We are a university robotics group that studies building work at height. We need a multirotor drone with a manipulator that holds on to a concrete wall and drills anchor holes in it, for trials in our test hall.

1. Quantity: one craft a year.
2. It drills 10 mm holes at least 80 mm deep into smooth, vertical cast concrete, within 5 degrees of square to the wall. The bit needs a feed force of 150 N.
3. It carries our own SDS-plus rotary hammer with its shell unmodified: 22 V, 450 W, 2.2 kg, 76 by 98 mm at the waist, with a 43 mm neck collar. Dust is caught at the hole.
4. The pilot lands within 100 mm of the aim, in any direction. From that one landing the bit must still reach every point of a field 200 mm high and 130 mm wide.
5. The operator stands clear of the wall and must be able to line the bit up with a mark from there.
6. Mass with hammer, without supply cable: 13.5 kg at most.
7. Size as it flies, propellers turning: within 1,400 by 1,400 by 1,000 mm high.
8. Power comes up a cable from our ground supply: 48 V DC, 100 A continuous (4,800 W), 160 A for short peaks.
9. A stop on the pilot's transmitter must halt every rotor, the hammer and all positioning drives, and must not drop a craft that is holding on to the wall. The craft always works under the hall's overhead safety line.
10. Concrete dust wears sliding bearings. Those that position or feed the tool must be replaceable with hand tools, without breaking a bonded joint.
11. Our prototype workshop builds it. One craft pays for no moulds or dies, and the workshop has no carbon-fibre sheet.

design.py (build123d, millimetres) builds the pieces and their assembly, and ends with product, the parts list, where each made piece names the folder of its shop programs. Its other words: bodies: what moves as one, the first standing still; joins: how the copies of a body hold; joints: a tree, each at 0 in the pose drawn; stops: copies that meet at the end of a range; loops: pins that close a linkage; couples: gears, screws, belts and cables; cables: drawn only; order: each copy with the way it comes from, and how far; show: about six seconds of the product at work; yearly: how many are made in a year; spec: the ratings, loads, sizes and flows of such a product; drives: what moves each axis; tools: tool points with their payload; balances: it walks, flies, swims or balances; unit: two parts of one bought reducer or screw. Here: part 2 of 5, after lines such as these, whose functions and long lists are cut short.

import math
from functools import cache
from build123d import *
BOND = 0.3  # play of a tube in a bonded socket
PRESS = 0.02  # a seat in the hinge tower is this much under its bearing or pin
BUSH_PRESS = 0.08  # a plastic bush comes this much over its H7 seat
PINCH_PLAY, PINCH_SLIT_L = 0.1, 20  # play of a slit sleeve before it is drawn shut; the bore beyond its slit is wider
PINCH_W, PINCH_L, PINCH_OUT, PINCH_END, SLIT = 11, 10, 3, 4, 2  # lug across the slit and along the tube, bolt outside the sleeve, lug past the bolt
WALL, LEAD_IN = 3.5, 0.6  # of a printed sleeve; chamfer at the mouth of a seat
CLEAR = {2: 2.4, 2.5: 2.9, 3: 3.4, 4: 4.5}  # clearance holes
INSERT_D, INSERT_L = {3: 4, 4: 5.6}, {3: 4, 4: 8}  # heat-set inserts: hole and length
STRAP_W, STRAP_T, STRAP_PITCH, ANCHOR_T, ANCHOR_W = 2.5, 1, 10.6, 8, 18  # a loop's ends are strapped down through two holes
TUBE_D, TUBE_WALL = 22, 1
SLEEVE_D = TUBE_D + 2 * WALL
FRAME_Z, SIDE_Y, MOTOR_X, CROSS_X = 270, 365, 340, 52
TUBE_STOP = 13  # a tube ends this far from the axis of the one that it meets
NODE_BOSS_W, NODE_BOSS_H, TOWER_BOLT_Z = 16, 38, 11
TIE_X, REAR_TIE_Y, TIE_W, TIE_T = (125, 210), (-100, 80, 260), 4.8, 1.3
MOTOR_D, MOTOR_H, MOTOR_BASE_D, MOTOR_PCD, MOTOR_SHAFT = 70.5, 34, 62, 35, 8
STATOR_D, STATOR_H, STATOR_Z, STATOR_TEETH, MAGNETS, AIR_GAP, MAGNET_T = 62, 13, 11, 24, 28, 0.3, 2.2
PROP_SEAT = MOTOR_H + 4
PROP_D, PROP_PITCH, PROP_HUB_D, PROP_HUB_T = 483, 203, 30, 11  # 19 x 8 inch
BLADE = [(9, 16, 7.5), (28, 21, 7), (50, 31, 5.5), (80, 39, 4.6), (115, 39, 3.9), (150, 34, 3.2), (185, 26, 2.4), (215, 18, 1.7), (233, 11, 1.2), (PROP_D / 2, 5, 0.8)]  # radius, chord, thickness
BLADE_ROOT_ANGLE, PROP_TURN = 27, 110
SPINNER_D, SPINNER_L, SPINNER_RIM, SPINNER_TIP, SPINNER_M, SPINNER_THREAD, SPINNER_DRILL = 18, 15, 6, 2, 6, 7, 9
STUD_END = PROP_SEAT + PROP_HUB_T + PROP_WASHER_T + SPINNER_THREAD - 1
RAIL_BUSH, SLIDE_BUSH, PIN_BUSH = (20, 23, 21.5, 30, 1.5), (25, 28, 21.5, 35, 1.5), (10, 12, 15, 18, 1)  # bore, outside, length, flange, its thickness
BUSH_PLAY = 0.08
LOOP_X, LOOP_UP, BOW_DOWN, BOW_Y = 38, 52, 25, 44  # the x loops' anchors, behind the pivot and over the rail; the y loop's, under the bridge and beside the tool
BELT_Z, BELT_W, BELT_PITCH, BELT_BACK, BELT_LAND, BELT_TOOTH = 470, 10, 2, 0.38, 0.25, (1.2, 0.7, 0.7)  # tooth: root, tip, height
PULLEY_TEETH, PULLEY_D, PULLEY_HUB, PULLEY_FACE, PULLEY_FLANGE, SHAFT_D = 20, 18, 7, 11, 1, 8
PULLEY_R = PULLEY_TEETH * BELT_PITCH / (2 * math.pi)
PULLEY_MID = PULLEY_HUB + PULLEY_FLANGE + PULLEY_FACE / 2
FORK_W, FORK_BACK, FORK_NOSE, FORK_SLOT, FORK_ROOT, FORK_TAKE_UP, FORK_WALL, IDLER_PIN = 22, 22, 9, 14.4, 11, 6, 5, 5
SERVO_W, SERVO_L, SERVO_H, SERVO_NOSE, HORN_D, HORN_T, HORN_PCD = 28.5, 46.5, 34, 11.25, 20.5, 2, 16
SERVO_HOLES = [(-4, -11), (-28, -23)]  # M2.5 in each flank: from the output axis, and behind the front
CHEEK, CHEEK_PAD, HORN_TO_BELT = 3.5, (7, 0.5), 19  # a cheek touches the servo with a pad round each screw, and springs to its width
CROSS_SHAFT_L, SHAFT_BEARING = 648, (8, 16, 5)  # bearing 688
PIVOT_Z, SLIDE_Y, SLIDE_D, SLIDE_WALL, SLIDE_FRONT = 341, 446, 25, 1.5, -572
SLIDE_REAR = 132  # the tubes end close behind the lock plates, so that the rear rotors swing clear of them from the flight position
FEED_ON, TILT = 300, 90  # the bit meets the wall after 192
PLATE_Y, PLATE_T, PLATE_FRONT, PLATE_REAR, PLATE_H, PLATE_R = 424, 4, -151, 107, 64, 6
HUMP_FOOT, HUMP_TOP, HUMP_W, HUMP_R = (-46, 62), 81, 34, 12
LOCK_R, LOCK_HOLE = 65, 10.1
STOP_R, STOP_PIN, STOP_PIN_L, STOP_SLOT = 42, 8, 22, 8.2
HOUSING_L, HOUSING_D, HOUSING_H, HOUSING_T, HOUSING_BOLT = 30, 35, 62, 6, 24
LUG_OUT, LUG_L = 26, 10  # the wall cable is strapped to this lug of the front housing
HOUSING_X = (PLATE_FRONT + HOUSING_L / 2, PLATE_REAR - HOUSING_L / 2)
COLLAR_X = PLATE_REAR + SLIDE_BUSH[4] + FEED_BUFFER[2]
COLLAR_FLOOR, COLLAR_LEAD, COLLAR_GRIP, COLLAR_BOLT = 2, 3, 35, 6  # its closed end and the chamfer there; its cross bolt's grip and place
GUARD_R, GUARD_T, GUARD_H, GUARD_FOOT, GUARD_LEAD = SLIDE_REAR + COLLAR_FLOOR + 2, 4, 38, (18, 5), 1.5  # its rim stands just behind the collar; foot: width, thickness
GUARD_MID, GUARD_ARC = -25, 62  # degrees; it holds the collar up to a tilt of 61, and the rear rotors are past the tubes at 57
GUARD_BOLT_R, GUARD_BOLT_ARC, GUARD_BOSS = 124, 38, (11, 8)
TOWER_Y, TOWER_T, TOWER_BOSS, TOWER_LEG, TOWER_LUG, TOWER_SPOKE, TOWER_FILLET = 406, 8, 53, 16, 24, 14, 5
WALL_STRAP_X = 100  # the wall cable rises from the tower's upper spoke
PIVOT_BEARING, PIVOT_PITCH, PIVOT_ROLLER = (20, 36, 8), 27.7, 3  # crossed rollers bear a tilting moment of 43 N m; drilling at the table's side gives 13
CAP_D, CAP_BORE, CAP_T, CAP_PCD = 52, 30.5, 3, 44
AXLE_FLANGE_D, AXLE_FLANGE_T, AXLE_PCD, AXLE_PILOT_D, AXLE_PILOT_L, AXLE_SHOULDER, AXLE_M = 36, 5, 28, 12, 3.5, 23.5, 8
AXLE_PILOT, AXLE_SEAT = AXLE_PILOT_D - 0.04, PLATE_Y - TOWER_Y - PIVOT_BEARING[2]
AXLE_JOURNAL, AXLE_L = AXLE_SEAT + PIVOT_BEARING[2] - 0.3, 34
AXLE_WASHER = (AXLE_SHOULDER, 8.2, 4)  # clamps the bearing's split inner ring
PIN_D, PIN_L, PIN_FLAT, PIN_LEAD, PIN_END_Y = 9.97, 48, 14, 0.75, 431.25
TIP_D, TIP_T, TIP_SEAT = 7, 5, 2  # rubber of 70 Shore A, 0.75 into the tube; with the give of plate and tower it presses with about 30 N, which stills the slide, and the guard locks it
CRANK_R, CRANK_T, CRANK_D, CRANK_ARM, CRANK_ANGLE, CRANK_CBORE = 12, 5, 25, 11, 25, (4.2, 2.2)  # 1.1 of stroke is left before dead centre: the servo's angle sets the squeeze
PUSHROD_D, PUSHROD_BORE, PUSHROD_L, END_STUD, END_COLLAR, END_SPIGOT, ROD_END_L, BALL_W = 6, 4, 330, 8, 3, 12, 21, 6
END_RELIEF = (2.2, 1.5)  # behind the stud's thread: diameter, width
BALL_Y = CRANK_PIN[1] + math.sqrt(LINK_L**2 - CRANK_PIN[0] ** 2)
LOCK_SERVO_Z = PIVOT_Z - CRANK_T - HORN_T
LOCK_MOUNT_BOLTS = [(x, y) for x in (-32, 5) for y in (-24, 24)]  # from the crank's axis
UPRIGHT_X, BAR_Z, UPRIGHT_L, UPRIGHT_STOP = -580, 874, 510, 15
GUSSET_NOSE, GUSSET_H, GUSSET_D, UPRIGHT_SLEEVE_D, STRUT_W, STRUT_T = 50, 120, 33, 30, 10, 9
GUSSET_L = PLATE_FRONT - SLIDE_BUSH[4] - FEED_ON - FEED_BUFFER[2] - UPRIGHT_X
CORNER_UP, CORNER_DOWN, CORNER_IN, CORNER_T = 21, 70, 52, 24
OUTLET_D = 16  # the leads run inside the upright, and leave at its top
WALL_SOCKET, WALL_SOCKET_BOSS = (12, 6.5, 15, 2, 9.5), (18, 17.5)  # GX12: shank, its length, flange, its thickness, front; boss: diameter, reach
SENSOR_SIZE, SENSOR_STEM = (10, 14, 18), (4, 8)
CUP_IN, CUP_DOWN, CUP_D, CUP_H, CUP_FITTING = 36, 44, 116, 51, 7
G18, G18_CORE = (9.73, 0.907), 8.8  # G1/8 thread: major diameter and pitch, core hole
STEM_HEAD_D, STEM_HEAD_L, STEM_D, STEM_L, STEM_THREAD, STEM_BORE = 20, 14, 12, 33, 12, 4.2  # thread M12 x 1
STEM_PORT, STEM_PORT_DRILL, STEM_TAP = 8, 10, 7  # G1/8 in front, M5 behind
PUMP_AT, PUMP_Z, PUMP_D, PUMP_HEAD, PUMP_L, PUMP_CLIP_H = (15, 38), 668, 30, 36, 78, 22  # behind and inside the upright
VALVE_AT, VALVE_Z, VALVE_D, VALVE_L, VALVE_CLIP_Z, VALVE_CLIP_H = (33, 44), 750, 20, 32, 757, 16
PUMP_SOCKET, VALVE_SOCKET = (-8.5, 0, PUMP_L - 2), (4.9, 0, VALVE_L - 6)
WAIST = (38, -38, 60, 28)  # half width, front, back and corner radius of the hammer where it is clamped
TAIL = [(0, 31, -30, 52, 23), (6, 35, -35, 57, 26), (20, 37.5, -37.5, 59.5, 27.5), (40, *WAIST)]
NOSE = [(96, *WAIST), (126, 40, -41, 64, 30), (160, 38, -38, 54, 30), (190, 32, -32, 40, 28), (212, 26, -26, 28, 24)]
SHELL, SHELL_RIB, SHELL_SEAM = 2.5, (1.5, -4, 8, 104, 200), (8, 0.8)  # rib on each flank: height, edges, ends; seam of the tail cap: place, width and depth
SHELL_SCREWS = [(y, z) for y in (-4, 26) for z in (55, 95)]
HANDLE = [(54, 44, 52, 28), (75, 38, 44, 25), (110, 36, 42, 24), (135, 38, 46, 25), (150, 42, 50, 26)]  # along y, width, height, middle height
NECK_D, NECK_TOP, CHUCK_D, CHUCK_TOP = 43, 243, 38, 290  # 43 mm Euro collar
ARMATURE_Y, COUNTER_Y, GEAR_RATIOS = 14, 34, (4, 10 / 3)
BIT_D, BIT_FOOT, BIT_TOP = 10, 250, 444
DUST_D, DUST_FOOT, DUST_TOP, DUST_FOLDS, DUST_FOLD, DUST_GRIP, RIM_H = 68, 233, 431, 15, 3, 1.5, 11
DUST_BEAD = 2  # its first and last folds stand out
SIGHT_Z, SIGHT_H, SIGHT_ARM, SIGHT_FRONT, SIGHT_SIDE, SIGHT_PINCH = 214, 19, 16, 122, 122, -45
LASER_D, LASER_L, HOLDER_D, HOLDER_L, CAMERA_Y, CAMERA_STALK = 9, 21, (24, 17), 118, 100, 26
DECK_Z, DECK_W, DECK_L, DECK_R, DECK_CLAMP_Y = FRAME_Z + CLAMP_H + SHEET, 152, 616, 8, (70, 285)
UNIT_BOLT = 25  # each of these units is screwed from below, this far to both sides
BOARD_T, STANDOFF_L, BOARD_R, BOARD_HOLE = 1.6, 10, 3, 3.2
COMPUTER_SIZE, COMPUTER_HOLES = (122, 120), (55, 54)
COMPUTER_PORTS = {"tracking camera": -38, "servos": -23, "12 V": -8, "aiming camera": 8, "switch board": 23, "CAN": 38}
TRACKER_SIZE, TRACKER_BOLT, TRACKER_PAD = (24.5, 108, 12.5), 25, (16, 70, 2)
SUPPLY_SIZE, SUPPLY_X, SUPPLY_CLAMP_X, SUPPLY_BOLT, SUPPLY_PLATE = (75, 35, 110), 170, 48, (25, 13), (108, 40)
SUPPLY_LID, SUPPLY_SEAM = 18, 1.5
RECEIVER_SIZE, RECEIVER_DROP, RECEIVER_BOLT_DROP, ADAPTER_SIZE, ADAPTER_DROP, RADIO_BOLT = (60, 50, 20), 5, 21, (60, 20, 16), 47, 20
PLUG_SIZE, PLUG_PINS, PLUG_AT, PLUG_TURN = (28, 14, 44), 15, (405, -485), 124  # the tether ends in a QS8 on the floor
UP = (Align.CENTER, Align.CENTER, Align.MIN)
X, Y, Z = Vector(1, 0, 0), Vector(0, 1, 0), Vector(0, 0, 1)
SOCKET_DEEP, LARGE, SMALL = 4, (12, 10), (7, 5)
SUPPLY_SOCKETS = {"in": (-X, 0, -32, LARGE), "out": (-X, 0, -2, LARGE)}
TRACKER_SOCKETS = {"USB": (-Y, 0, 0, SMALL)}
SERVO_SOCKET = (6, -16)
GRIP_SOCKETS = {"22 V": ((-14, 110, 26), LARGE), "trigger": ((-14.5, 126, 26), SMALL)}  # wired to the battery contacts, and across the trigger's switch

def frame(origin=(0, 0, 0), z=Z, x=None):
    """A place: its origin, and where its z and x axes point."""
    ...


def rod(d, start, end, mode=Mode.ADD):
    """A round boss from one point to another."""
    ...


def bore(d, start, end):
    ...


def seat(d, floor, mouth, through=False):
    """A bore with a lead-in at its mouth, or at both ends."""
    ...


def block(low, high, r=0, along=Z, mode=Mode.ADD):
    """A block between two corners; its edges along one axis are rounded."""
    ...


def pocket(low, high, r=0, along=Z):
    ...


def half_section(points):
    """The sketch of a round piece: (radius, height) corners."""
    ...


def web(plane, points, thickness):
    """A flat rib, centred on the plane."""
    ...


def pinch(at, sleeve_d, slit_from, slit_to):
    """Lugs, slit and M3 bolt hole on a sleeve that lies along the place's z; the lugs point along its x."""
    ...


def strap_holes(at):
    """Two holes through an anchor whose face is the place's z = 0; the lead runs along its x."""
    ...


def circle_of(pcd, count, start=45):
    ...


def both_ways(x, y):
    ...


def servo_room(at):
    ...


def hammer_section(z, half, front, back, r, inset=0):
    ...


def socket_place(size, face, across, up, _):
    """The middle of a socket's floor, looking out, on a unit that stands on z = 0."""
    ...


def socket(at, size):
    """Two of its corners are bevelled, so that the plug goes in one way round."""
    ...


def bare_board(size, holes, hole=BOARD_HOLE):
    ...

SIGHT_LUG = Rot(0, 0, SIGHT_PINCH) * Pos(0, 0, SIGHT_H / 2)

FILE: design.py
def make_sight_bracket():
    """On the hammer's neck: two arms at right angles, each with a line laser whose fan is turned onto the tool's axis before its epoxy sets."""
    with BuildPart() as sight:
        Cylinder(NECK_D / 2 + WALL, SIGHT_H, align=UP)
        block((-SIGHT_FRONT - SIGHT_ARM / 2, -SIGHT_ARM / 2, 0), (0, SIGHT_ARM / 2, SIGHT_H), SIGHT_ARM / 2 - 0.5)
        block((-SIGHT_ARM / 2, 0, 0), (SIGHT_ARM / 2, SIGHT_SIDE, SIGHT_H))
        pocket((-SIGHT_FRONT + 12, 2 - SIGHT_ARM / 2, 0), (-NECK_D / 2 - 6, SIGHT_ARM / 2 - 2, SIGHT_H - 2), 3)
        pocket((2 - SIGHT_ARM / 2, NECK_D / 2 + 6, 0), (SIGHT_ARM / 2 - 2, CAMERA_Y - 8, SIGHT_H - 2), 3)
        with Locations((0, SIGHT_SIDE, SIGHT_H + 8 - HOLDER_L)):
            Cone(HOLDER_D[1] / 2, HOLDER_D[0] / 2, HOLDER_L, align=UP)
        rod(9, (0, CAMERA_Y, SIGHT_H), (0, CAMERA_Y, SIGHT_H + CAMERA_STALK))
        pinch(SIGHT_LUG, NECK_D + 2 * WALL, -SIGHT_H, SIGHT_H)
        seat(NECK_D + PINCH_PLAY, Z * SIGHT_H, (0, 0, 0))
        seat(LASER_D + BOND, (-SIGHT_FRONT, 0, 0), (-SIGHT_FRONT, 0, SIGHT_H))
        seat(LASER_D + BOND, (0, SIGHT_SIDE, SIGHT_H + 8 - LASER_L), (0, SIGHT_SIDE, SIGHT_H + 8))
        bore(HOLDER_D[1] - 4, (0, SIGHT_SIDE, SIGHT_H + 8 - LASER_L), (0, SIGHT_SIDE, -HOLDER_L))
        bore(5, (0, CAMERA_Y, 0), (0, CAMERA_Y, SIGHT_H + CAMERA_STALK))  # the camera's lead
    return sight.part


# ---------------------------------------------------------------- Hinges and lock (flat pieces: x as the airframe's, y up, origin on the pivot)
STOP_AT = circle_of(2 * STOP_R, 1, -TILT / 2)[0]
TOWER_BOLTS = [(x, FRAME_Z - PIVOT_Z + z) for x, z in both_ways(CROSS_X, TOWER_BOLT_Z)]
CAP_BOLTS = circle_of(CAP_PCD, 4)
GUARD_BOLTS = [circle_of(2 * GUARD_BOLT_R, 1, GUARD_MID + k * GUARD_BOLT_ARC / 2)[0] for k in (1, -1)]
WALL_STRAP = (WALL_STRAP_X, GUARD_BOLTS[0][1] * (WALL_STRAP_X - LOCK_R) / (GUARD_BOLTS[0][0] - LOCK_R))
TOWER_STRAPS = [(x + s * STRAP_PITCH / 2, y) for x, y in ((LOOP_X, 0), WALL_STRAP) for s in (-1, 1)]
HOUSING_BOLTS = [(x, s * HOUSING_BOLT) for x in HOUSING_X for s in (-1, 1)]


def make_lock_plate():
    h = PLATE_H / 2
    with BuildPart() as plate:
        with BuildSketch() as outline:
            Polygon((PLATE_FRONT, -h), (-HUMP_W - 30, -h), (-HUMP_W, -h - 12), (HUMP_FOOT[1], -h - 12), (HUMP_FOOT[1] + 22, -h), (PLATE_REAR, -h), (PLATE_REAR, h), (HUMP_FOOT[1], h + 6),
                    (HUMP_W / 2, HUMP_TOP), (-HUMP_W / 2, HUMP_TOP), (HUMP_FOOT[0], h + 6), (PLATE_FRONT, h), align=None)
            fillet(outline.vertices().group_by(Axis.Y)[-1], HUMP_R)
            fillet(outline.vertices().filter_by_position(Axis.Y, -PLATE_H, h + 7), PLATE_R)
            SlotArc(Edge.make_circle(STOP_R, start_angle=-TILT / 2, end_angle=TILT / 2), STOP_SLOT, mode=Mode.SUBTRACT)
        extrude(amount=PLATE_T)
        with Locations((LOCK_R, 0), (0, LOCK_R)):  # the pin's seats in flight and at work
            Hole(LOCK_HOLE / 2)
        Hole(AXLE_PILOT_D / 2)
        with Locations(*circle_of(AXLE_PCD, 4)):
            Hole(CLEAR[3] / 2)
        with Locations(*HOUSING_BOLTS):
            Hole(CLEAR[4] / 2)
    return plate.part


def make_hinge_tower_left():
    """z = 0 is its inner face."""
    knee = FRAME_Z - PIVOT_Z + TOWER_BOLT_Z
    with BuildPart() as tower:
        with BuildSketch() as outline:
            Circle(TOWER_BOSS / 2)
            for s in (-1, 1):
                SlotCenterPoint((s * CROSS_X / 2, knee / 2), (s * CROSS_X, knee), TOWER_LEG)
                SlotCenterPoint((s * CROSS_X, knee - TOWER_BOLT_Z), (s * CROSS_X, knee), TOWER_LEG)
            SlotCenterPoint((LOCK_R / 2, 0), (LOCK_R, 0), TOWER_LUG)
            SlotCenterPoint((STOP_AT[0] / 2, STOP_AT[1] / 2), STOP_AT, TOWER_LEG + 2)
            for (x0, y0), (x1, y1), width in zip(((LOCK_R, 0), (CROSS_X, knee - 2 * TOWER_BOLT_Z)), GUARD_BOLTS, (TOWER_SPOKE, TOWER_LEG)):
                SlotCenterPoint(((x0 + x1) / 2, (y0 + y1) / 2), (x1, y1), width)
            Polygon((0, 0), (LOCK_R, 0), (CROSS_X - 8, knee + 14), align=None)
        extrude(amount=TOWER_T)
        fillet([e for e in tower.edges().filter_by(Axis.Z) if inside_corner(tower.part, e)], TOWER_FILLET)
        seat(PIVOT_BEARING[1] - PRESS, Z * TOWER_T, (0, 0, 0))
        for d, places in ((PIN_BUSH[1], [(LOCK_R, 0)]), (STOP_PIN - PRESS, [STOP_AT]), (CLEAR[4], TOWER_BOLTS), (4, GUARD_BOLTS), (CLEAR[3], CAP_BOLTS + TOWER_STRAPS)):
            with Locations(*places):
                Hole(d / 2)
    return tower.part


def inside_corner(part, edge):
    """Whether more than half of a small ring round this edge lies in the metal."""
    return sum(part.is_inside(edge.center() + Vector(x, y, 0)) for x, y in circle_of(0.4, 36, 3)) > 19


def make_hinge_tower_right():
    return mirror(make_hinge_tower_left(), Plane.XZ)


def make_slide_guard():
    """Stands on the tower's outer face, round the pivot, and turns with the airframe. Its rim keeps the collar home in flight and while the rear
    rotors swing past the tube; if the slide is not home when the craft swings back, its end meets the tube before a blade can"""
    foot, rim = GUARD_R - GUARD_FOOT[0], GUARD_R + GUARD_T
    with BuildPart() as guard:
        with BuildSketch(Plane.XZ.rotated((0, 0, -GUARD_ARC / 2))) as section:
            Polygon((foot, 0), (rim, 0), (rim, GUARD_H), (GUARD_R, GUARD_H), (GUARD_R, GUARD_FOOT[1] + 4), (GUARD_R - 4, GUARD_FOOT[1]), (foot, GUARD_FOOT[1]), align=None)
        revolve(section.sketch, Axis.Z, GUARD_ARC)
        for k in (-1, 1):
            with Locations(Rot(0, 0, k * GUARD_ARC / 2) * Pos(GUARD_R, 0, GUARD_FOOT[1] + 4)):
                Box(GUARD_LEAD * math.sqrt(2), GUARD_LEAD * math.sqrt(2), GUARD_H, rotation=(0, 0, 45), align=UP, mode=Mode.SUBTRACT)
            x, y = circle_of(2 * GUARD_BOLT_R, 1, k * GUARD_BOLT_ARC / 2)[0]
            rod(GUARD_BOSS[0], (x, y, 0), (x, y, GUARD_BOSS[1]))
            bore(CLEAR[4], (x, y, 0), (x, y, GUARD_BOSS[1]))
    return guard.part


def make_bearing_cap():
    with BuildPart() as cap:
        with BuildSketch():
            Circle(CAP_D / 2)
            Circle(CAP_BORE / 2, mode=Mode.SUBTRACT)
            with Locations(*CAP_BOLTS):
                Circle(CLEAR[3] / 2, mode=Mode.SUBTRACT)
        extrude(amount=CAP_T)
    return cap.part


def make_pivot_axle():
    """Its flange lies on the lock plate at z = 0."""
    pilot, flange, journal, m, c = AXLE_PILOT / 2, AXLE_FLANGE_D / 2, PIVOT_BEARING[0] / 2, AXLE_M / 2, 0.5
    with BuildPart() as axle:
        revolve(half_section([(0, -AXLE_PILOT_L), (pilot - c, -AXLE_PILOT_L), (pilot, c - AXLE_PILOT_L), (pilot, 0), (flange, 0), (flange, AXLE_FLANGE_T), (AXLE_SHOULDER / 2, AXLE_FLANGE_T), (AXLE_SHOULDER / 2, AXLE_SEAT),
                              (journal, AXLE_SEAT), (journal, AXLE_JOURNAL - c), (journal - c, AXLE_JOURNAL), (m, AXLE_JOURNAL), (m, AXLE_L - 2 * c), (m - 2 * c, AXLE_L), (0, AXLE_L)]), Axis.Z)
        with Locations(*circle_of(AXLE_PCD, 4)):
            Hole(1.5)
    return axle.part


def make_axle_washer():
    return ring(*AXLE_WASHER)


def make_slide_housing():
    """The tube runs along x; the bush's flange lies at +x and the lock plate at -y."""
    foot = PLATE_Y + PLATE_T - SLIDE_Y
    with BuildPart() as housing:
        rod(HOUSING_D, -X * HOUSING_L / 2, X * HOUSING_L / 2)
        block((-HOUSING_L / 2, foot, -HOUSING_H / 2), (HOUSING_L / 2, foot + HOUSING_T, HOUSING_H / 2), 6, Y)
        block((-LUG_L / 2, 0, -ANCHOR_T / 2), (LUG_L / 2, LUG_OUT + ANCHOR_W / 2, ANCHOR_T / 2), 4)
        strap_holes(Pos(0, LUG_OUT, ANCHOR_T / 2))
        seat(SLIDE_BUSH[1], -X * HOUSING_L / 2, X * HOUSING_L / 2)
        for z in (-HOUSING_BOLT, HOUSING_BOLT):
            bore(CLEAR[4], (0, foot, z), (0, foot + HOUSING_T, z))
    return housing.part


def make_slide_collar():
    """Keeps the craft on the wall frame, so a bolt goes through it and the tube; the tube lies along z, and enters at z = 0."""
    r, deep = SLIDE_D / 2 + WALL, SLIDE_REAR - COLLAR_X
    bolt = [Vector(0, k * COLLAR_GRIP / 2, COLLAR_BOLT) for k in (-1, 1)]
    with BuildPart() as collar:
        revolve(half_section([(0, 0), (r, 0), (r, deep + COLLAR_FLOOR - COLLAR_LEAD), (r - COLLAR_LEAD, deep + COLLAR_FLOOR), (0, deep + COLLAR_FLOOR)]), Axis.Z)
        rod(8, *bolt)
        seat(SLIDE_D + BOND, Z * deep, (0, 0, 0))
        bore(CLEAR[3], *bolt)
    return collar.part


PIN_BALL = BALL_Y - (PIN_END_Y - PIN_L)


def make_lock_pin():
    """Along z, with the flat for its ball link facing +x."""
    r = PIN_D / 2
    with BuildPart() as pin:
        revolve(half_section([(0, 0), (r, 0), (r, PIN_L - 2 * PIN_LEAD), (r - PIN_LEAD, PIN_L), (0, PIN_L)]), Axis.Z)
        bore(TIP_D + 0.1, Z * PIN_L, Z * (PIN_L - TIP_SEAT))
        pocket((0, -r, 0), (r, r, PIN_FLAT))
        bore(3, (-r, 0, PIN_BALL), (0, 0, PIN_BALL))
    return pin.part


def make_pin_tip():
    with BuildPart() as tip:
        Cylinder(TIP_D / 2, TIP_T, align=UP)
    return tip.part


def make_lock_crank():
    with BuildPart() as crank:
        with BuildSketch():
            SlotOverall(2 * CRANK_R + CRANK_ARM, CRANK_D)
        extrude(amount=CRANK_T)
        with Locations(*((x, y, CRANK_T) for x, y in circle_of(HORN_PCD, 4))):
            CounterBoreHole(CLEAR[2] / 2, CRANK_CBORE[0] / 2, CRANK_CBORE[1])
        with Locations((-CRANK_R, 0), (CRANK_R, 0)):
            Hole(1.5)
    return crank.part


def make_pushrod_end():
    """Its M3 stud carries a rod end, tight on the collar and with thread lock; it is bonded into the pushrod with both pins on their tubes."""
    spigot, r, neck, c = (PUSHROD_BORE - 0.1) / 2, PUSHROD_D / 2, END_RELIEF[0] / 2, 0.4
    with BuildPart() as end:
        revolve(half_section([(0, -END_SPIGOT), (spigot - c, -END_SPIGOT), (spigot, c - END_SPIGOT), (spigot, 0), (r, 0), (r, END_COLLAR), (neck, END_COLLAR), (neck, END_COLLAR + END_RELIEF[1]),
                              (1.5, END_COLLAR + END_RELIEF[1]), (1.5, END_COLLAR + END_STUD - c), (1.5 - c, END_COLLAR + END_STUD), (0, END_COLLAR + END_STUD)]), Axis.Z)
    return end.part


LOCK_SERVO = frame((0, 0, LOCK_SERVO_Z - DECK_Z), Z, -Y)


def make_lock_mount():
    """Stands on the deck under the crank's axis."""
    top, half = LOCK_SERVO_Z - DECK_Z, SERVO_W / 2 + CHEEK
    with BuildPart() as mount:
        block((SERVO_NOSE - SERVO_L - 2, -29, 0), (SERVO_NOSE - 1, 29, 3), 4)
        block((SERVO_NOSE - SERVO_L, -half, 0), (SERVO_NOSE - 1, half, top - 4))
        pocket((-SERVO_L, CHEEK - half, -3), (SERVO_L, half - CHEEK, top - SERVO_H - 3.2), 2, X)
        pocket((-24, -11, 0), (0, 11, top), 3)  # under the servo's sockets
        servo_room(LOCK_SERVO)
        for x, y in LOCK_MOUNT_BOLTS:
            bore(CLEAR[3], (x, y, 0), (x, y, 3))
    return mount.part


# ---------------------------------------------------------------- Wall frame
def make_gusset_corner():
    """Its origin is where slide tube and upright cross; its long sleeve ends the feed."""
    with BuildPart() as corner:
        rod(GUSSET_D, -X * GUSSET_NOSE, X * GUSSET_L)
        fillet(corner.edges().sort_by(Axis.X)[0], 4)
        rod(UPRIGHT_SLEEVE_D, (0, 0, 0), Z * GUSSET_H)
        rod(WALL_SOCKET_BOSS[0], -Y * WALL_SOCKET_BOSS[1], Y * WALL_SOCKET_BOSS[1])
        top, toe = GUSSET_H - 4, GUSSET_L - 4
        web(Plane.XZ, [(10, top), (toe, 12), (toe - STRUT_T * 1.5, 12), (10, top - STRUT_T * 1.4)], STRUT_W)
        seat(SLIDE_D + BOND, X * (SLIDE_FRONT - UPRIGHT_X), X * GUSSET_L)
        seat(TUBE_D + BOND, Z * UPRIGHT_STOP, Z * GUSSET_H)
        bore(SLIDE_D - 2 * SLIDE_WALL, X * (5 - GUSSET_NOSE), X * GUSSET_L)
        bore(TUBE_D - 4, (0, 0, 0), Z * UPRIGHT_STOP)  # the leads' way
        seat(WALL_SOCKET[0] + BOND, -Y * WALL_SOCKET_BOSS[1], Y * WALL_SOCKET_BOSS[1], through=True)  # the socket sits outboard; the leads are guided up from the other side
    return corner.part


CORNER_PINCH = frame((0, PINCH_L / 2 + 1 - CORNER_IN, 0), Y, Z)


def make_cup_corner():
    """Its origin is where upright and crossbar cross; -y points inward."""
    with BuildPart() as corner:
        rod(UPRIGHT_SLEEVE_D, -Z * CORNER_DOWN, Z * CORNER_UP)
        fillet(corner.edges().sort_by(Axis.Z)[-1], 3)
        rod(SLEEVE_D, (0, 0, 0), -Y * CORNER_IN)
        web(Plane.YZ, [(0, 0), (-CORNER_IN + 1, 0), (-CORNER_IN + 1, -CUP_DOWN - 10), (-CUP_IN, -CUP_DOWN - 17), (0, 2 - CORNER_DOWN)], CORNER_T)
        pinch(CORNER_PINCH, SLEEVE_D, -PINCH_L, 24)
        seat(TUBE_D + BOND, Z * (PIVOT_Z + UPRIGHT_STOP + UPRIGHT_L - BAR_Z), -Z * CORNER_DOWN)
        bore(TUBE_D - 2 * TUBE_WALL, -Z * CORNER_DOWN, Z * (CORNER_UP - 4))
        seat(OUTLET_D, (0, 0, 0), Z * CORNER_UP)
        seat(TUBE_D + PINCH_PLAY, -Y * TUBE_STOP, -Y * CORNER_IN)
        seat(STEM_D + BOND, (-CORNER_T / 2, -CUP_IN, -CUP_DOWN), (CORNER_T / 2, -CUP_IN, -CUP_DOWN), through=True)
    return corner.part


def make_cup_stem():
    """Its head lies on the corner at z = 0 and takes the cup's G1/8 fitting."""
    head, r, c = STEM_HEAD_D / 2, STEM_D / 2, 0.8
    with BuildPart() as stem:
        revolve(half_section([(0, -STEM_L), (r - c, -STEM_L), (r, c - STEM_L), (r, 0), (head, 0), (head, STEM_HEAD_L - c), (head - c, STEM_HEAD_L), (0, STEM_HEAD_L)]), Axis.Z)
        bore(STEM_BORE, -Z * STEM_L, Z * STEM_HEAD_L)
        bore(G18[0], Z * STEM_HEAD_L, Z * (STEM_HEAD_L - STEM_PORT))
        bore(G18_CORE, Z * STEM_HEAD_L, Z * (STEM_HEAD_L - STEM_PORT_DRILL))
        bore(5, -Z * STEM_L, Z * (STEM_TAP - STEM_L))
    return stem.part


def clip_pinches(offset, d, height):
    return [(frame((0, 0, height / 2), Z, -X), SLEEVE_D), (frame((math.hypot(*offset), 0, height / 2)), d + 2 * WALL)]


def clip(offset, d, height):
    """Two slit rings: one on the upright, one for a unit of diameter d."""
    reach = math.hypot(*offset)
    with BuildPart() as rings:
        block((0, -5, 0), (reach, 5, height))
        for at, sleeve in clip_pinches(offset, d, height):
            with Locations(at):
                Cylinder(sleeve / 2, height)
            pinch(at, sleeve, -height, height)
            seat(sleeve - 2 * WALL + PINCH_PLAY, at.position - Z * height / 2, at.position + Z * height / 2, through=True)
    return rings.part


def make_pump_clip():
    return clip(PUMP_AT, PUMP_D, PUMP_CLIP_H)


def make_valve_clip():
    return clip(VALVE_AT, VALVE_D, VALVE_CLIP_H)


# ---------------------------------------------------------------- Bought: standard parts
def ring(outside, inside, length):
    with BuildPart() as part:
        with BuildSketch():
            Circle(outside / 2)
            Circle(inside / 2, mode=Mode.SUBTRACT)
        extrude(amount=length)
    return part.part


def make_tube(d, wall, length):
    return ring(d, d - 2 * wall, length)


def make_slide_tube():
    with BuildPart() as tube:
        add(make_tube(SLIDE_D, SLIDE_WALL, SLIDE_REAR - SLIDE_FRONT))
        at = Z * (COLLAR_X + COLLAR_BOLT - SLIDE_FRONT)
        bore(CLEAR[3], at - Y * SLIDE_D, at + Y * SLIDE_D)
    return tube.part


def hexagon(flats, z, height, mode=Mode.ADD):
    with BuildSketch(Plane.XY.offset(z)) as outline:
        RegularPolygon(flats / 2, 6, major_radius=False)
    extrude(outline.sketch, amount=height, mode=mode)


def make_cap_screw(d, length):
    head, key = {2: (3.8, 1.5), 2.5: (4.5, 2), 3: (5.5, 2.5), 4: (7, 3)}[d]
    with BuildPart() as screw:
        rod(head, (0, 0, 0), Z * d)
        rod(d, (0, 0, 0), -Z * length)
        hexagon(key, d, -0.55 * d, Mode.SUBTRACT)
    return screw.part


def make_button_screw(length):
    with BuildPart() as screw:
        revolve(half_section([(0, -length), (2, -length), (2, 0), (3.8, 0), (3.8, 0.33), (3.45, 0.88), (1.55, 2.2), (0, 2.2)]), Axis.Z)
        hexagon(2.5, 2.2, -1.3, Mode.SUBTRACT)
    return screw.part


def make_set_screw(length):
    with BuildPart() as screw:
        rod(3, (0, 0, 0), -Z * length)
        hexagon(1.5, 0, -1.5, Mode.SUBTRACT)
    return screw.part


def make_nut(d):
    flats, height, total = {3: (5.5, 2.4, 4), 4: (7, 3.2, 5), 8: (13, 6.8, 9.2), 12: (18, 6, 6)}[d]
    with BuildPart() as nut:
        hexagon(flats, 0, height)
        rod(0.92 * flats, (0, 0, 0), Z * total)
        Hole(d / 2)
    return nut.part


def make_jam_nut():
    with BuildPart() as nut:
        hexagon(7, 0, 2)
        Hole(2)
    return nut.part


def make_insert(d):
    """Drawn to the size of its hole; its knurls melt into the wall"""
    with BuildPart() as insert:
        rod(INSERT_D[d], (0, 0, 0), -Z * INSERT_L[d])
        Hole(d / 2)
    return insert.part


def make_dowel(d, length):
    r, c = d / 2, d / 10
    with BuildPart() as pin:
        revolve(half_section([(0, 0), (r - c, 0), (r, c), (r, length - c), (r - c, length), (0, length)]), Axis.Z)
    return pin.part


def bearing_split(size):
    return size[0] + 0.32 * (size[1] - size[0])


def make_inner_ring(size):
    return ring(bearing_split(size), size[0], size[2])


def make_outer_ring(size):
    return ring(size[1], bearing_split(size) + 0.6, size[2])


def make_pivot_outer_ring():
    """The V is the rollers' track."""
    p, h, w, r = PIVOT_PITCH / 2 + 0.25, PIVOT_ROLLER / math.sqrt(2), PIVOT_BEARING[2], PIVOT_BEARING[1] / 2
    with BuildPart() as outer:
        revolve(half_section([(p, 0), (r - 0.4, 0), (r, 0.4), (r, w - 0.4), (r - 0.4, w), (p, w), (p, w / 2 + h), (p + h, w / 2), (p, w / 2 - h)]), Axis.Z)
    return outer.part


def make_pivot_inner_ring():
    """Its crossed rollers are drawn as one ridge"""
    p, h, w, r = PIVOT_PITCH / 2, PIVOT_ROLLER / math.sqrt(2), PIVOT_BEARING[2], PIVOT_BEARING[0] / 2
    with BuildPart() as inner:
        revolve(half_section([(r, 0.4), (r + 0.4, 0), (p - 0.25, 0), (p - 0.25, w / 2 - h), (p, w / 2 - h), (p + h, w / 2), (p, w / 2 + h), (p - 0.25, w / 2 + h), (p - 0.25, w), (r + 0.4, w), (r, w - 0.4)]), Axis.Z)
    return inner.part


def make_bush(size):
    """Its flange seats at z = 0; the bore is drawn as it is once pressed in."""
    r, outside, length, flange, t = (size[0] + BUSH_PLAY) / 2, (size[1] + BUSH_PRESS) / 2, size[2], size[3] / 2, size[4]
    with BuildPart() as bush:
        revolve(half_section([(r, t - length), (outside - 0.4, t - length), (outside, t - length + 0.8), (outside, 0), (flange, 0), (flange, t), (r + 0.3, t), (r, t - 0.3)]), Axis.Z)
    return bush.part


def make_rod_end():
    """The ball turns about z; the shank points along +x."""
    with BuildPart() as body:
        Cylinder(6, 4.5)
        rod(4.4, X * 4, X * 9)
        rod(5.5, X * 8, X * ROD_END_L)
        bore(3, X * (ROD_END_L - 10), X * ROD_END_L)
        Sphere(4, mode=Mode.SUBTRACT)
    return body.part


def make_rod_end_ball():
    with BuildPart() as ball:
        Sphere(3.97)
        Box(8, 8, BALL_W, mode=Mode.INTERSECT)
        Hole(1.5)
    return ball.part


def make_cable_tie(tube, lead, reach, apart=0):
    """Closed round a tube on z and a lead beside it, or two that lie so far to both sides; its head and stub of tail point to -y."""
    with BuildPart() as tie:
        for grow, mode in ((TIE_T, Mode.ADD), (0, Mode.SUBTRACT)):
            r1, r2 = tube / 2 + grow, lead / 2 + grow
            lean = math.atan2(apart, reach) + math.acos((r1 - r2) / math.hypot(reach, apart))
            with BuildSketch(Plane.XY.offset(-TIE_W / 2)):
                with BuildLine():
                    on_tube, halfway, on_lead = ((x + r * math.cos(a), y + r * math.sin(a)) for x, y, r, a in ((0, 0, r1, lean), (reach, apart, r2, lean / 2), (reach, apart, r2, lean)))
                    ThreePointArc((-r1, 0), (-r1 * math.cos((math.pi - lean) / 2), r1 * math.sin((math.pi - lean) / 2)), on_tube)
                    Line(on_tube, on_lead)
                    ThreePointArc(on_lead, halfway, (reach + r2, apart))
                    if apart:
                        Line((reach + r2, apart), (reach + r2, 0))
                    mirror(about=Plane.XZ)
                make_face()
            extrude(amount=TIE_W, mode=mode)
        block((-3.5, -tube / 2 - 0.5, -4), (3.5, -tube / 2 - 7, 4), 1)
        block((-0.7, -tube / 2 - 6, -TIE_W / 2), (0.7, -tube / 2 - 10, TIE_W / 2))
    return tie.part


def make_strap(d, thickness):
    """A small cable tie through two holes of an anchor of that thickness, closed over a lead that lies along x on z = 0."""
    half, r = (STRAP_PITCH - STRAP_T) / 2, d / 2
    lean = 2 * math.atan(r / half)
    with BuildSketch(Plane.YZ.offset(-STRAP_W / 2)) as inside:
        with BuildLine():
            y, z = r * math.sin(lean), r + r * math.cos(lean)
            Polyline((y, z), (half, 0), (half, -thickness), (-half, -thickness), (-half, 0), (-y, z))
            ThreePointArc((-y, z), (0, d), (y, z))
        make_face()
    with BuildPart() as strap:
        extrude(offset(inside.sketch, STRAP_T, mode=Mode.PRIVATE), amount=STRAP_W, dir=X)
        extrude(inside.sketch, amount=STRAP_W, dir=X, mode=Mode.SUBTRACT)
        block((-2.2, -2.2, d + 0.3), (2.2, 2.2, d + 3.5), 0.6)
    return strap.part


# ---------------------------------------------------------------- Bought: belt drives
def make_belt(centres, seam_at):
    """Round two pulleys, at the origin and at x = centres; it is open, and its two ends butt in the lower run, between the belt clamps; drawn closed"""
    def point(s, out):
        r, half = PULLEY_R + out, PULLEY_TEETH * BELT_PITCH / 2
        s %= 2 * (centres + half)
        flip, s = (-1, s - centres - half) if s >= centres + half else (1, s)
        x, y = (s, r) if s < centres else (centres + r * math.sin((s - centres) / PULLEY_R), r * math.cos((s - centres) / PULLEY_R))
        return (x, y) if flip > 0 else (centres - x, -y)

    root, tip, height = BELT_TOOTH
    tooth = [(-root / 2, -BELT_LAND), (-tip / 2, -BELT_LAND - height), (tip / 2, -BELT_LAND - height), (root / 2, -BELT_LAND)]
    count, seam = round(2 * centres / BELT_PITCH) + PULLEY_TEETH, 2 * centres + PULLEY_TEETH * BELT_PITCH / 2 - seam_at
    with BuildSketch(Plane.XY.offset(-BELT_W / 2)) as back:
        SlotCenterPoint((centres / 2, 0), (0, 0), 2 * (PULLEY_R + BELT_BACK))
    teeth = Wire.make_polygon([(*point(seam + k * BELT_PITCH + u, out), -BELT_W / 2) for k in range(count) for u, out in tooth])
    return Solid.extrude(Face(back.sketch.face().outer_wire(), [teeth]), Z * BELT_W)


def toothed_wheel():
    """Teeth and flanges, centred on z = 0."""
    r = PULLEY_R - BELT_LAND
    with BuildSketch(Plane.XY.offset(-PULLEY_FACE / 2)) as wheel:
        Circle(r)
        with PolarLocations(r, PULLEY_TEETH):
            Polygon((0.1, -0.7), (0.1, 0.7), (-0.78, 0.42), (-0.78, -0.42), align=None, mode=Mode.SUBTRACT)
    extrude(wheel.sketch, amount=PULLEY_FACE)
    for s in (-1, 1):
        rod(PULLEY_D, Z * s * PULLEY_FACE / 2, Z * s * (PULLEY_FACE / 2 + PULLEY_FLANGE))


PULLEY_SCREW = Z * (PULLEY_MID - PULLEY_HUB / 2)


def make_pulley():
    """Its hub points to +z."""
    with BuildPart() as pulley:
        toothed_wheel()
        rod(PULLEY_D, Z * (PULLEY_MID - PULLEY_HUB), Z * PULLEY_MID)
        Hole(SHAFT_D / 2)
        for way in (X, Y):
            bore(3, PULLEY_SCREW, PULLEY_SCREW + way * PULLEY_D)
    return pulley.part


def make_idler():
    with BuildPart() as idler:
        toothed_wheel()
        Hole(4.05)
    return idler.part


def make_idler_core():
    with BuildPart() as core:
        Cylinder(4, FORK_SLOT - 0.4)
        Hole(IDLER_PIN / 2)
    return core.part


def make_servo_case():
    """The output's axis is z; the front face is z = 0."""
    with BuildPart() as case:
        block((-SERVO_W / 2, SERVO_NOSE - SERVO_L, -SERVO_H), (SERVO_W / 2, SERVO_NOSE, 0), 2.5)
        bore(HORN_D + 0.2, (0, 0, 0), -Z * 2.1)
        bore(8.1, (0, 0, 0), -Z * 10.1)
        for s in (-1, 1):
            for y, z in SERVO_HOLES:
                bore(2.5, (s * SERVO_W / 2, y, z), (s * (SERVO_W / 2 - 4), y, z))
            socket(frame((s * SERVO_SOCKET[0], SERVO_SOCKET[1], SOCKET_DEEP - SERVO_H), -Z, Y), (11, 5.5))
        for x, y in both_ways(11, 20):  # case screws
            bore(3.6, (x, y - 12, -SERVO_H), (x, y - 12, 1.5 - SERVO_H))
    return case.part


def make_servo_horn():
    with BuildPart() as horn:
        rod(HORN_D, -Z * 2, Z * HORN_T)
        rod(8, (0, 0, 0), -Z * 10)
        with Locations(*circle_of(HORN_PCD, 4)):
            Hole(1)
    return horn.part


# ---------------------------------------------------------------- Bought: rotors (the motor's mounting face is z = 0)
def make_motor_base():
    with BuildPart() as base:
        rod(MOTOR_BASE_D, (0, 0, 0), Z * 6)
        with PolarLocations(MOTOR_BASE_D / 2, 4):  # vents and lead exit
            Hole(11)
        rod(22, (0, 0, 0), Z * (MOTOR_H - 6))
        Hole(SHAFT_BEARING[1] / 2)
        with Locations(*circle_of(MOTOR_PCD, 4)):
            Hole(2)
    return base.part


def make_motor_bearings():
    with BuildPart() as bearings:
        for z in (3, MOTOR_H - 6 - SHAFT_BEARING[2]):
            rod(SHAFT_BEARING[1], Z * z, Z * (z + SHAFT_BEARING[2]))
        Hole(MOTOR_SHAFT / 2 + 0.02)
    return bearings.part

def make_motor_stator():
    with BuildPart() as stator:
        with BuildSketch(Plane.XY.offset(STATOR_Z)):
            Circle(STATOR_D / 2)
            Circle(STATOR_D / 2 - 1.2, mode=Mode.SUBTRACT)
            with PolarLocations(STATOR_D / 2, STATOR_TEETH, 180 / STATOR_TEETH):
                Rectangle(4, 1.6, mode=Mode.SUBTRACT)
            with PolarLocations(24, STATOR_TEETH):
                Rectangle(12.6, 2.4)
            Circle(19.5)
            Circle(11, mode=Mode.SUBTRACT)
        extrude(amount=STATOR_H)
    return stator.part


def make_motor_windings():
    with BuildPart() as windings:
        with PolarLocations(24.7, STATOR_TEETH):
            with Locations((0, 0, STATOR_Z + STATOR_H / 2)):
                Box(9.4, 5, STATOR_H + 5)
                Box(9.4, 2.4, STATOR_H, mode=Mode.SUBTRACT)
    return windings.part


def make_motor_magnets():
    with BuildPart() as magnets:
        with BuildSketch(Plane.XY.offset(STATOR_Z)):
            Circle(STATOR_D / 2 + AIR_GAP + MAGNET_T)
            Circle(STATOR_D / 2 + AIR_GAP, mode=Mode.SUBTRACT)
            with PolarLocations(STATOR_D / 2, MAGNETS):
                Rectangle(8, 1.4, mode=Mode.SUBTRACT)
        extrude(amount=STATOR_H)
    return magnets.part


def make_motor_bell():
    r, inner, shaft, stud = MOTOR_D / 2, STATOR_D / 2 + AIR_GAP + MAGNET_T, MOTOR_SHAFT / 2, PROP_SEAT + PROP_HUB_T - 0.5
    with BuildPart() as bell:
        revolve(half_section([(0, 1.5), (5.5, 1.5), (5.5, 2.9), (shaft, 2.9), (shaft, MOTOR_H - 5.9), (5.5, MOTOR_H - 5.9), (5.5, MOTOR_H - 3), (inner, MOTOR_H - 3), (inner, 7), (r, 7), (r, MOTOR_H - 2), (r - 2, MOTOR_H),
                              (12, MOTOR_H), (12, PROP_SEAT), (shaft, PROP_SEAT), (shaft, stud), (SPINNER_M / 2, stud), (SPINNER_M / 2, STUD_END), (0, STUD_END)]), Axis.Z)
        with PolarLocations(22.5, 6):
            Hole(8)
    return bell.part


@cache
def make_propeller_ccw():
    """Lifts toward +z when it turns anticlockwise about z; the hub is centred on the origin."""
    with BuildPart() as blade:
        for r, chord, thickness in BLADE:
            angle = min(math.degrees(math.atan(PROP_PITCH / (2 * math.pi * r))), BLADE_ROOT_ANGLE * min(1, r / 50))
            nose, tail = (chord * 0.42, 0), (-chord * 0.58, 0)
            with BuildSketch(Plane.YZ.offset(r).rotated((angle, 0, 0))):
                with BuildLine():
                    Spline(nose, (chord * 0.32, thickness * 0.42), (chord * 0.08, thickness * 0.62), (-chord * 0.28, thickness * 0.42), tail)
                    Spline(tail, (-chord * 0.28, -thickness * 0.22), (chord * 0.08, -thickness * 0.38), (chord * 0.32, -thickness * 0.3), nose)
                make_face()
        loft()
    with BuildPart() as propeller:
        Cylinder(PROP_HUB_D / 2, PROP_HUB_T, rotation=(0, 0, 90))
        with Locations(Rot(0, 0, 0), Rot(0, 0, 180)):
            add(blade.part)
        bore(MOTOR_SHAFT + 0.04, -Z * PROP_HUB_T, Z * PROP_HUB_T)
    return propeller.part


def make_propeller_cw():
    return mirror(make_propeller_ccw(), Plane.XZ)


# ---------------------------------------------------------------- Bought: hammer (z = 0 is its tail, the spindle's axis is z)
def hammer_body(inset, mode):
    tail = [(z + inset * (z == 0), *rest) for z, *rest in TAIL]
    nose = [(z - inset * (z == NOSE[-1][0]), *rest) for z, *rest in NOSE]
    loft([hammer_section(*row, inset) for row in tail], mode=mode)
    extrude(hammer_section(*TAIL[-1], inset), amount=NOSE[0][0] - TAIL[-1][0], mode=mode)
    loft([hammer_section(*row, inset) for row in nose], mode=mode)


@cache
def hammer_skin():
    with BuildPart() as skin:
        hammer_body(0, Mode.ADD)
    return skin.part


@cache
def make_hammer_shell_rear():
    height, front, back, foot, top = SHELL_RIB
    with BuildPart() as rib:
        loft([hammer_section(*row, -height) for row in NOSE])
        block((0, front, foot), (50, back, top), (back - front) / 2 - 0.5, X, Mode.INTERSECT)
    with BuildPart() as seam:
        block((-50, -50, SHELL_SEAM[0]), (50, 70, sum(SHELL_SEAM)))
        hammer_body(SHELL_SEAM[1], Mode.SUBTRACT)
    with BuildPart() as shell:
        add([hammer_skin(), rib.part])
        add(seam.part, mode=Mode.SUBTRACT)
        hammer_body(SHELL, Mode.SUBTRACT)
        for y, z in SHELL_SCREWS:  # heads, sunk in their wells
            bore(7, (WAIST[0] - 1.5, y, z), (WAIST[0] + 1, y, z))
            rod(5, (WAIST[0] - 1.5, y, z), (WAIST[0] - 0.3, y, z))
        bore(NECK_D, Z * 200, Z * NECK_TOP)
        for k in range(5):  # motor vents
            pocket((20, -6, 14 + 8 * k), (50, 28, 17 + 8 * k), 1.2, X)
        pocket((-100, -100, -1), (0, 100, NECK_TOP))
    return shell.part


def make_hammer_shell_front():
    return mirror(make_hammer_shell_rear(), Plane.YZ)


@cache
def make_hammer_grip():
    with BuildPart() as grip:
        for y, w, h, z in HANDLE:
            with BuildSketch(Plane.XZ.offset(-y)):
                with Locations((0, z + 2)):
                    RectangleRounded(w, h, 14)
        loft()
        block((-7, 72, 45), (7, 98, 57), 5, X)  # trigger
        for floor, size in GRIP_SOCKETS.values():
            socket(frame(floor, -X), size)
        add(hammer_skin(), mode=Mode.SUBTRACT)
    return grip.part


def make_hammer_gear_frame():
    with BuildPart() as gear_frame:
        extrude(hammer_section(73, *WAIST, SHELL), amount=8)
        for s in (-1, 1):
            block((s * 28, -6, 81), (s * 31, 16, 163))
        block((-31, -24, 161), (31, 43, 168), 22)
        rod(NECK_D, Z * 161, Z * NECK_TOP)
        bore(37, Z * 161, Z * NECK_TOP)
        bore(6.1, (0, ARMATURE_Y, 70), (0, ARMATURE_Y, 82))
        bore(8.1, (0, COUNTER_Y, 70), (0, COUNTER_Y, 170))
    return gear_frame.part


def make_hammer_bearings():
    with BuildPart() as bearings:
        for z in (163, NECK_TOP - 9):
            rod(37, Z * z, Z * (z + 7))
        bore(25.06, Z * 160, Z * NECK_TOP)
    return bearings.part


def make_hammer_stator():
    with BuildPart() as stator:
        rod(48, (0, ARMATURE_Y, 10), (0, ARMATURE_Y, 73))
        bore(31, (0, ARMATURE_Y, 16), (0, ARMATURE_Y, 68))
        bore(6.1, (0, ARMATURE_Y, 10), (0, ARMATURE_Y, 73))
    return stator.part


def make_hammer_armature():
    with BuildPart() as armature:
        revolve(half_section([(0, 11), (3, 11), (3, 20), (15, 20), (15, 64), (3, 64), (3, 83), (3.9, 83), (3.9, 93), (0, 93)]), Axis.Z)
    return armature.part


def make_hammer_countershaft():
    """First wheel, wobble hub and second pinion; their teeth are left off"""
    with BuildPart() as shaft:
        revolve(half_section([(0, 74), (4, 74), (4, 83), (15.9, 83), (15.9, 93), (4, 93), (4, 146), (7.7, 146), (7.7, 158), (4, 158), (4, 167), (0, 167)]), Axis.Z)
        with Locations(Pos(0, 0, 108) * Rot(15, 0, 0)):
            Cylinder(14, 9)
    return shaft.part


def make_hammer_spindle():
    """Tube, wheel and SDS-plus holder."""
    with BuildPart() as spindle:
        revolve(half_section([(10, 120), (12.5, 120), (12.5, 147), (26.1, 147), (26.1, 157), (12.5, 157), (12.5, NECK_TOP + 2), (CHUCK_D / 2, NECK_TOP + 2), (CHUCK_D / 2, CHUCK_TOP - 12), (11, CHUCK_TOP),
                              (BIT_D / 2, CHUCK_TOP), (BIT_D / 2, 225), (10, 225)]), Axis.Z)
        for s in (-1, 1):  # driving keys and sprung locking balls
            block((s * 3.9, -1.4, BIT_FOOT + 4), (s * 6, 1.4, BIT_FOOT + 32))
            with Locations((0, s * (BIT_D / 2 + 1.8), BIT_FOOT + 11)):
                Sphere(2.5)
    return spindle.part


def make_hammer_striker():
    """Hollow piston, ram and anvil; their strokes are left off"""
    with BuildPart() as striker:
        revolve(half_section([(0, 102), (9.95, 102), (9.95, 190), (8, 190), (8, 110), (0, 110)]), Axis.Z)
        revolve(half_section([(0, 160), (7.95, 160), (7.95, 186), (4, 186), (4, 198), (0, 198)]), Axis.Z)
        revolve(half_section([(0, 202), (5, 202), (5, 210), (9.95, 210), (9.95, 222), (4.95, 222), (4.95, BIT_FOOT), (0, BIT_FOOT)]), Axis.Z)
    return striker.part


def make_drill_bit():
    with BuildPart() as bit:
        rod(BIT_D, Z * BIT_FOOT, Z * (BIT_FOOT + 60))
        with BuildSketch(mode=Mode.PRIVATE) as land:
            Rectangle(BIT_D - 1.6, 4)
        with Locations(Z * (BIT_FOOT + 60)):
            add(Solid.extrude_linear_with_rotation(land.sketch.face(), (0, 0, 0), Z * (BIT_TOP - BIT_FOOT - 68), 720))
        web(Plane.XZ, [(-BIT_D / 2, BIT_TOP - 9), (BIT_D / 2, BIT_TOP - 9), (BIT_D / 2, BIT_TOP - 2.5), (0, BIT_TOP), (-BIT_D / 2, BIT_TOP - 2.5)], 2)  # carbide tip
        for s in (-1, 1):  # open slots for the keys, closed ones for the balls
            pocket((s * 3.8, -1.5, BIT_FOOT), (s * 6, 1.5, BIT_FOOT + 36))
            pocket((-2.2, s * 4.2, BIT_FOOT + 9), (2.2, s * 6, BIT_FOOT + 28), 2, Y)
    return bit.part


def make_dust_bellows():
    r, cuff, first = DUST_D / 2, (NECK_D - DUST_GRIP) / 2, NECK_TOP + 4
    step = (DUST_TOP - first) / (2 * DUST_FOLDS)
    outside = [(r - DUST_FOLD * (k % 2) + DUST_BEAD * (k in (0, 2, 2 * DUST_FOLDS - 2)), first + k * step) for k in range(2 * DUST_FOLDS + 1)]
    with BuildPart() as bellows:
        revolve(half_section([(cuff, DUST_FOOT), (NECK_D / 2 + 4, DUST_FOOT), (NECK_D / 2 + 4, NECK_TOP - 2), *outside, *((x - 1.5, z) for x, z in outside[::-1]), (NECK_D / 2 + 2, NECK_TOP), (cuff, NECK_TOP)]), Axis.Z)
    return bellows.part


def make_dust_rim():
    r = DUST_D / 2
    with BuildPart() as rim:
        revolve(half_section([(r - 6, DUST_TOP), (r + 1, DUST_TOP), (r + 1, DUST_TOP + RIM_H - 3), (r - 1, DUST_TOP + RIM_H), (r - 6, DUST_TOP + RIM_H)]), Axis.Z)
    return rim.part


def make_line_laser():
    with BuildPart() as laser:
        rod(LASER_D, (0, 0, 0), -Z * LASER_L)
        bore(5, (0, 0, 0), -Z * 1.5)
    return laser.part


def make_aiming_camera():
    with BuildPart() as camera:
        block((-8, -8, 0), (8, 8, 10), 2)
        rod(10, Z * 10, Z * 15)
        bore(6, Z * 14, Z * 15)
    return camera.part


# ---------------------------------------------------------------- Bought: suction (the cup's fitting seats at z = 0)
def make_cup_fitting():
    with BuildPart() as fitting:
        rod(G18[0], (0, 0, 0), -Z * 6)
        hexagon(19, 0, 4)
        rod(64, Z * 4, Z * CUP_FITTING)
        rod(14, Z * CUP_FITTING, Z * (CUP_FITTING + 7))
        Hole(2.5)
    return fitting.part


def make_cup():
    r, z = CUP_D / 2, CUP_FITTING
    with BuildPart() as cup:
        revolve(half_section([(7, z), (34, z), (47, z + 10), (48.5, z + 15), (45.5, z + 19), (34, z + 26), (34, z + 29), (54, z + CUP_H - 9), (r, z + CUP_H), (r - 2, z + CUP_H), (51.5, z + CUP_H - 6),
                              (30, z + 32), (30, z + 23), (43.5, z + 15), (32, z + 6), (7, z + 6)]), Axis.Z)
    return cup.part


def make_hose_tee():
    """Screws into the stem at z = 0; its branch to the valve points along +x, and the sensor's along -x."""
    with BuildPart() as tee:
        rod(5, (0, 0, 0), -Z * 4.5)
        hexagon(10, 0, 5)
        rod(10, Z * 5, Z * 22)
        rod(8, (-16, 0, 11), (16, 0, 11))
        bore(2.5, -Z * 5, Z * 22)
        bore(6, Z * 14, Z * 22)
        bore(2.5, (-16, 0, 11), (16, 0, 11))
        bore(SENSOR_STEM[0], (-16, 0, 11), (SENSOR_STEM[1] - 16, 0, 11))
    return tee.part


def make_vacuum_sensor():
    """Its stem stands in the tee, below z = 0."""
    x, y, h = SENSOR_SIZE[0] / 2, SENSOR_SIZE[1] / 2, SENSOR_SIZE[2]
    with BuildPart() as sensor:
        rod(SENSOR_STEM[0], -Z * SENSOR_STEM[1], Z)
        block((-x, -y, 1), (x, y, h), 1.5)
        bore(2, -Z * SENSOR_STEM[1], (0, 0, 0))
        socket(frame(Z * (h - SOCKET_DEEP), Z, Y), SMALL)
    return sensor.part


def make_wall_socket():
    """Its flange seats at z = 0; the plug comes from +z."""
    shank, behind, flange, t, front = WALL_SOCKET
    with BuildPart() as shell:
        rod(shank, -Z * behind, Z * front)
        rod(flange, (0, 0, 0), Z * t)
        bore(9.6, Z * t, Z * front)
        pocket((-1.1, 4, t), (1.1, 5.4, front))  # for the plug's key
    return shell.part


def make_filter():
    """Its stem stands in the tee, below z = 0; its barb, like the pump's, takes the 6 x 4 hose."""
    with BuildPart() as body:
        revolve(half_section([(1.5, -8), (3, -8), (3, 1), (6.5, 3), (6.5, 28), (2.25, 29), (2.25, 36), (1.5, 36)]), Axis.Z)
    return body.part


def make_pump_head():
    with BuildPart() as head:
        rod(PUMP_D, (0, 0, 0), Z * PUMP_HEAD)
        for y in (-5, 5):  # suction and exhaust barbs
            rod(4.5, (0, y, PUMP_HEAD - 6), (PUMP_D / 2 + 7, y, PUMP_HEAD - 6))
            bore(2.5, (8, y, PUMP_HEAD - 6), (PUMP_D / 2 + 7, y, PUMP_HEAD - 6))
        for x, y in circle_of(PUMP_D - 8, 4):  # head screws
            bore(4, (x, y, 0), (x, y, 1.5))
    return head.part


def make_pump_motor():
    with BuildPart() as motor:
        rod(PUMP_D - 3, Z * PUMP_HEAD, Z * (PUMP_L - 2))
        chamfer(motor.edges().sort_by(Axis.Z)[-1], 1)
        rod(8, Z * PUMP_HEAD, Z * PUMP_L)
        socket(frame(Vector(PUMP_SOCKET) - Z * SOCKET_DEEP, Z, Y), SMALL)
    return motor.part


def make_vent_valve():
    with BuildPart() as valve:
        rod(VALVE_D, (0, 0, 0), Z * (VALVE_L - 6))
        chamfer(valve.edges().filter_by(GeomType.CIRCLE), 1.5)
        rod(3.2, (0, 0, 0), Z * VALVE_L)  # barb for a 4 x 2.5 hose
        bore(2, Z * 8, Z * VALVE_L)
        bore(2, (0, 0, 0), Z * 5)  # open to the air
        socket(frame(Vector(VALVE_SOCKET) - Z * SOCKET_DEEP, Z, Y), SMALL)
    return valve.part


# ---------------------------------------------------------------- Bought: electrics (each stands on z = 0, with M3 holes in that face)
def make_unit(size, holes, sockets, fins=0):
    x, y, h = size[0] / 2, size[1] / 2, size[2]
    with BuildPart() as unit:
        block((-x, -y, 0), (x, y, h), 3)
        for k in range(fins):
            at = (k - (fins - 1) / 2) * (size[1] - 4) / fins
            pocket((-x, at - 1.6, h - min(h / 4, 6)), (x, at + 1.6, h))
        for hx, hy in holes:
            bore(3, (hx, hy, 0), (hx, hy, 6))
        for entry in sockets.values():
            if entry[0] == Z:
                with Locations(socket_place(size, *entry) * Pos(0, 0, SOCKET_DEEP - 6)):
                    Box(entry[-1][0] + 4, entry[-1][1] + 4, 6, align=UP)
            socket(socket_place(size, *entry), entry[-1])
    return unit.part


def make_tool_supply():
    x, y, h = SUPPLY_SIZE[0] / 2, SUPPLY_SIZE[1] / 2, SUPPLY_SIZE[2] - SUPPLY_LID
    with BuildPart() as unit:
        add(make_unit(SUPPLY_SIZE, both_ways(*SUPPLY_BOLT), SUPPLY_SOCKETS, 4))
        pocket((-x, -y, h - SUPPLY_SEAM), (x, y, h))  # the seam under its lid
        block((1 - x, 1 - y, h - SUPPLY_SEAM), (x - 1, y - 1, h), 2)
    return unit.part


UNIT_HOLES = [(-UNIT_BOLT, 0), (UNIT_BOLT, 0)]
RECEIVER_HOLES = [(s * RADIO_BOLT, RECEIVER_DROP - RECEIVER_BOLT_DROP) for s in (-1, 1)]
ADAPTER_HOLES = [(-RADIO_BOLT, 0), (RADIO_BOLT, 0)]
TRACKER_HOLES = [(0, -TRACKER_BOLT), (0, TRACKER_BOLT)]


def make_supply_lamp():
    with BuildPart() as lamp:
        rod(10, (0, 0, 0), Z * 4)
        fillet(lamp.edges().sort_by(Axis.Z)[-1], 3)
    return lamp.part


def make_tracking_camera():
    with BuildPart() as camera:
        add(make_unit(TRACKER_SIZE, TRACKER_HOLES, TRACKER_SOCKETS))
        for y in (-32, 32):  # fisheye lenses
            bore(12, (0, y, TRACKER_SIZE[2]), (0, y, TRACKER_SIZE[2] - 1.5))
    return camera.part


COOLER_PINS = both_ways(31, 36)


def make_computer_board():
    with BuildPart() as board:
        add(bare_board(COMPUTER_SIZE, COMPUTER_HOLES, 3.5))
        with Locations(*COOLER_PINS):
            Hole(1.5)
        for y in COMPUTER_PORTS.values():
            block((COMPUTER_SIZE[0] / 2 - 18, y - 6.5, BOARD_T), (COMPUTER_SIZE[0] / 2, y + 6.5, 15))
            socket(frame((COMPUTER_SIZE[0] / 2 - SOCKET_DEEP, y, 8), X), SMALL)
    return board.part


def make_computer_cooler():
    with BuildPart() as cooler:
        block((-38, -42, BOARD_T), (36, 42, 19), 2)
        for k in range(-6, 7):
            pocket((-38, 6 * k - 2, 6), (36, 6 * k + 2, 19))
        bore(46, Z * 8, Z * 19)
        rod(20, Z * 5, Z * 18)  # the fan's hub
        for x, y in COOLER_PINS:
            rod(3, (x, y, 0), (x, y, 2))
            rod(5, (x, y, 0), (x, y, -2))
    return cooler.part


def make_tether_plug():
    with BuildPart() as plug:
        Cylinder(PLUG_SIZE[0] / 2, PLUG_SIZE[2])
        Box(*PLUG_SIZE[:2], PLUG_SIZE[2], mode=Mode.INTERSECT)
        for x in (-PLUG_PINS / 2, PLUG_PINS / 2):
            bore(8, (x, 0, -PLUG_SIZE[2] / 2), (x, 0, 14 - PLUG_SIZE[2] / 2))
    return plug.part


# ---------------------------------------------------------------- Where every copy stands, what holds it, and when it goes in
PLACES, WHERE, JOINS, ORDER = {}, {}, [], []
BODIES = {"wall frame": []}
SIDES = {"left": -1, "right": 1}
AIR, WALL_FRAME, BRIDGE, CARRIAGE = "airframe", "wall frame", "bridge", "tool carriage"


def put(name, body, places):
    """Adds copies of a piece to a body, and gives their names."""
    names = []
    for place in places if isinstance(places, list) else [places]:
        PLACES.setdefault(name, []).append(place)
        names.append(f"{name}-{len(PLACES[name])}")
        WHERE[names[-1]] = place
    BODIES.setdefault(body, []).extend(names)
    return names


def join(how, these, those):
    """Pair by pair, or each of these to the only one of those."""
    JOINS.extend([a, b, how] for a, b in zip(these, those * len(these) if len(those) == 1 else those))
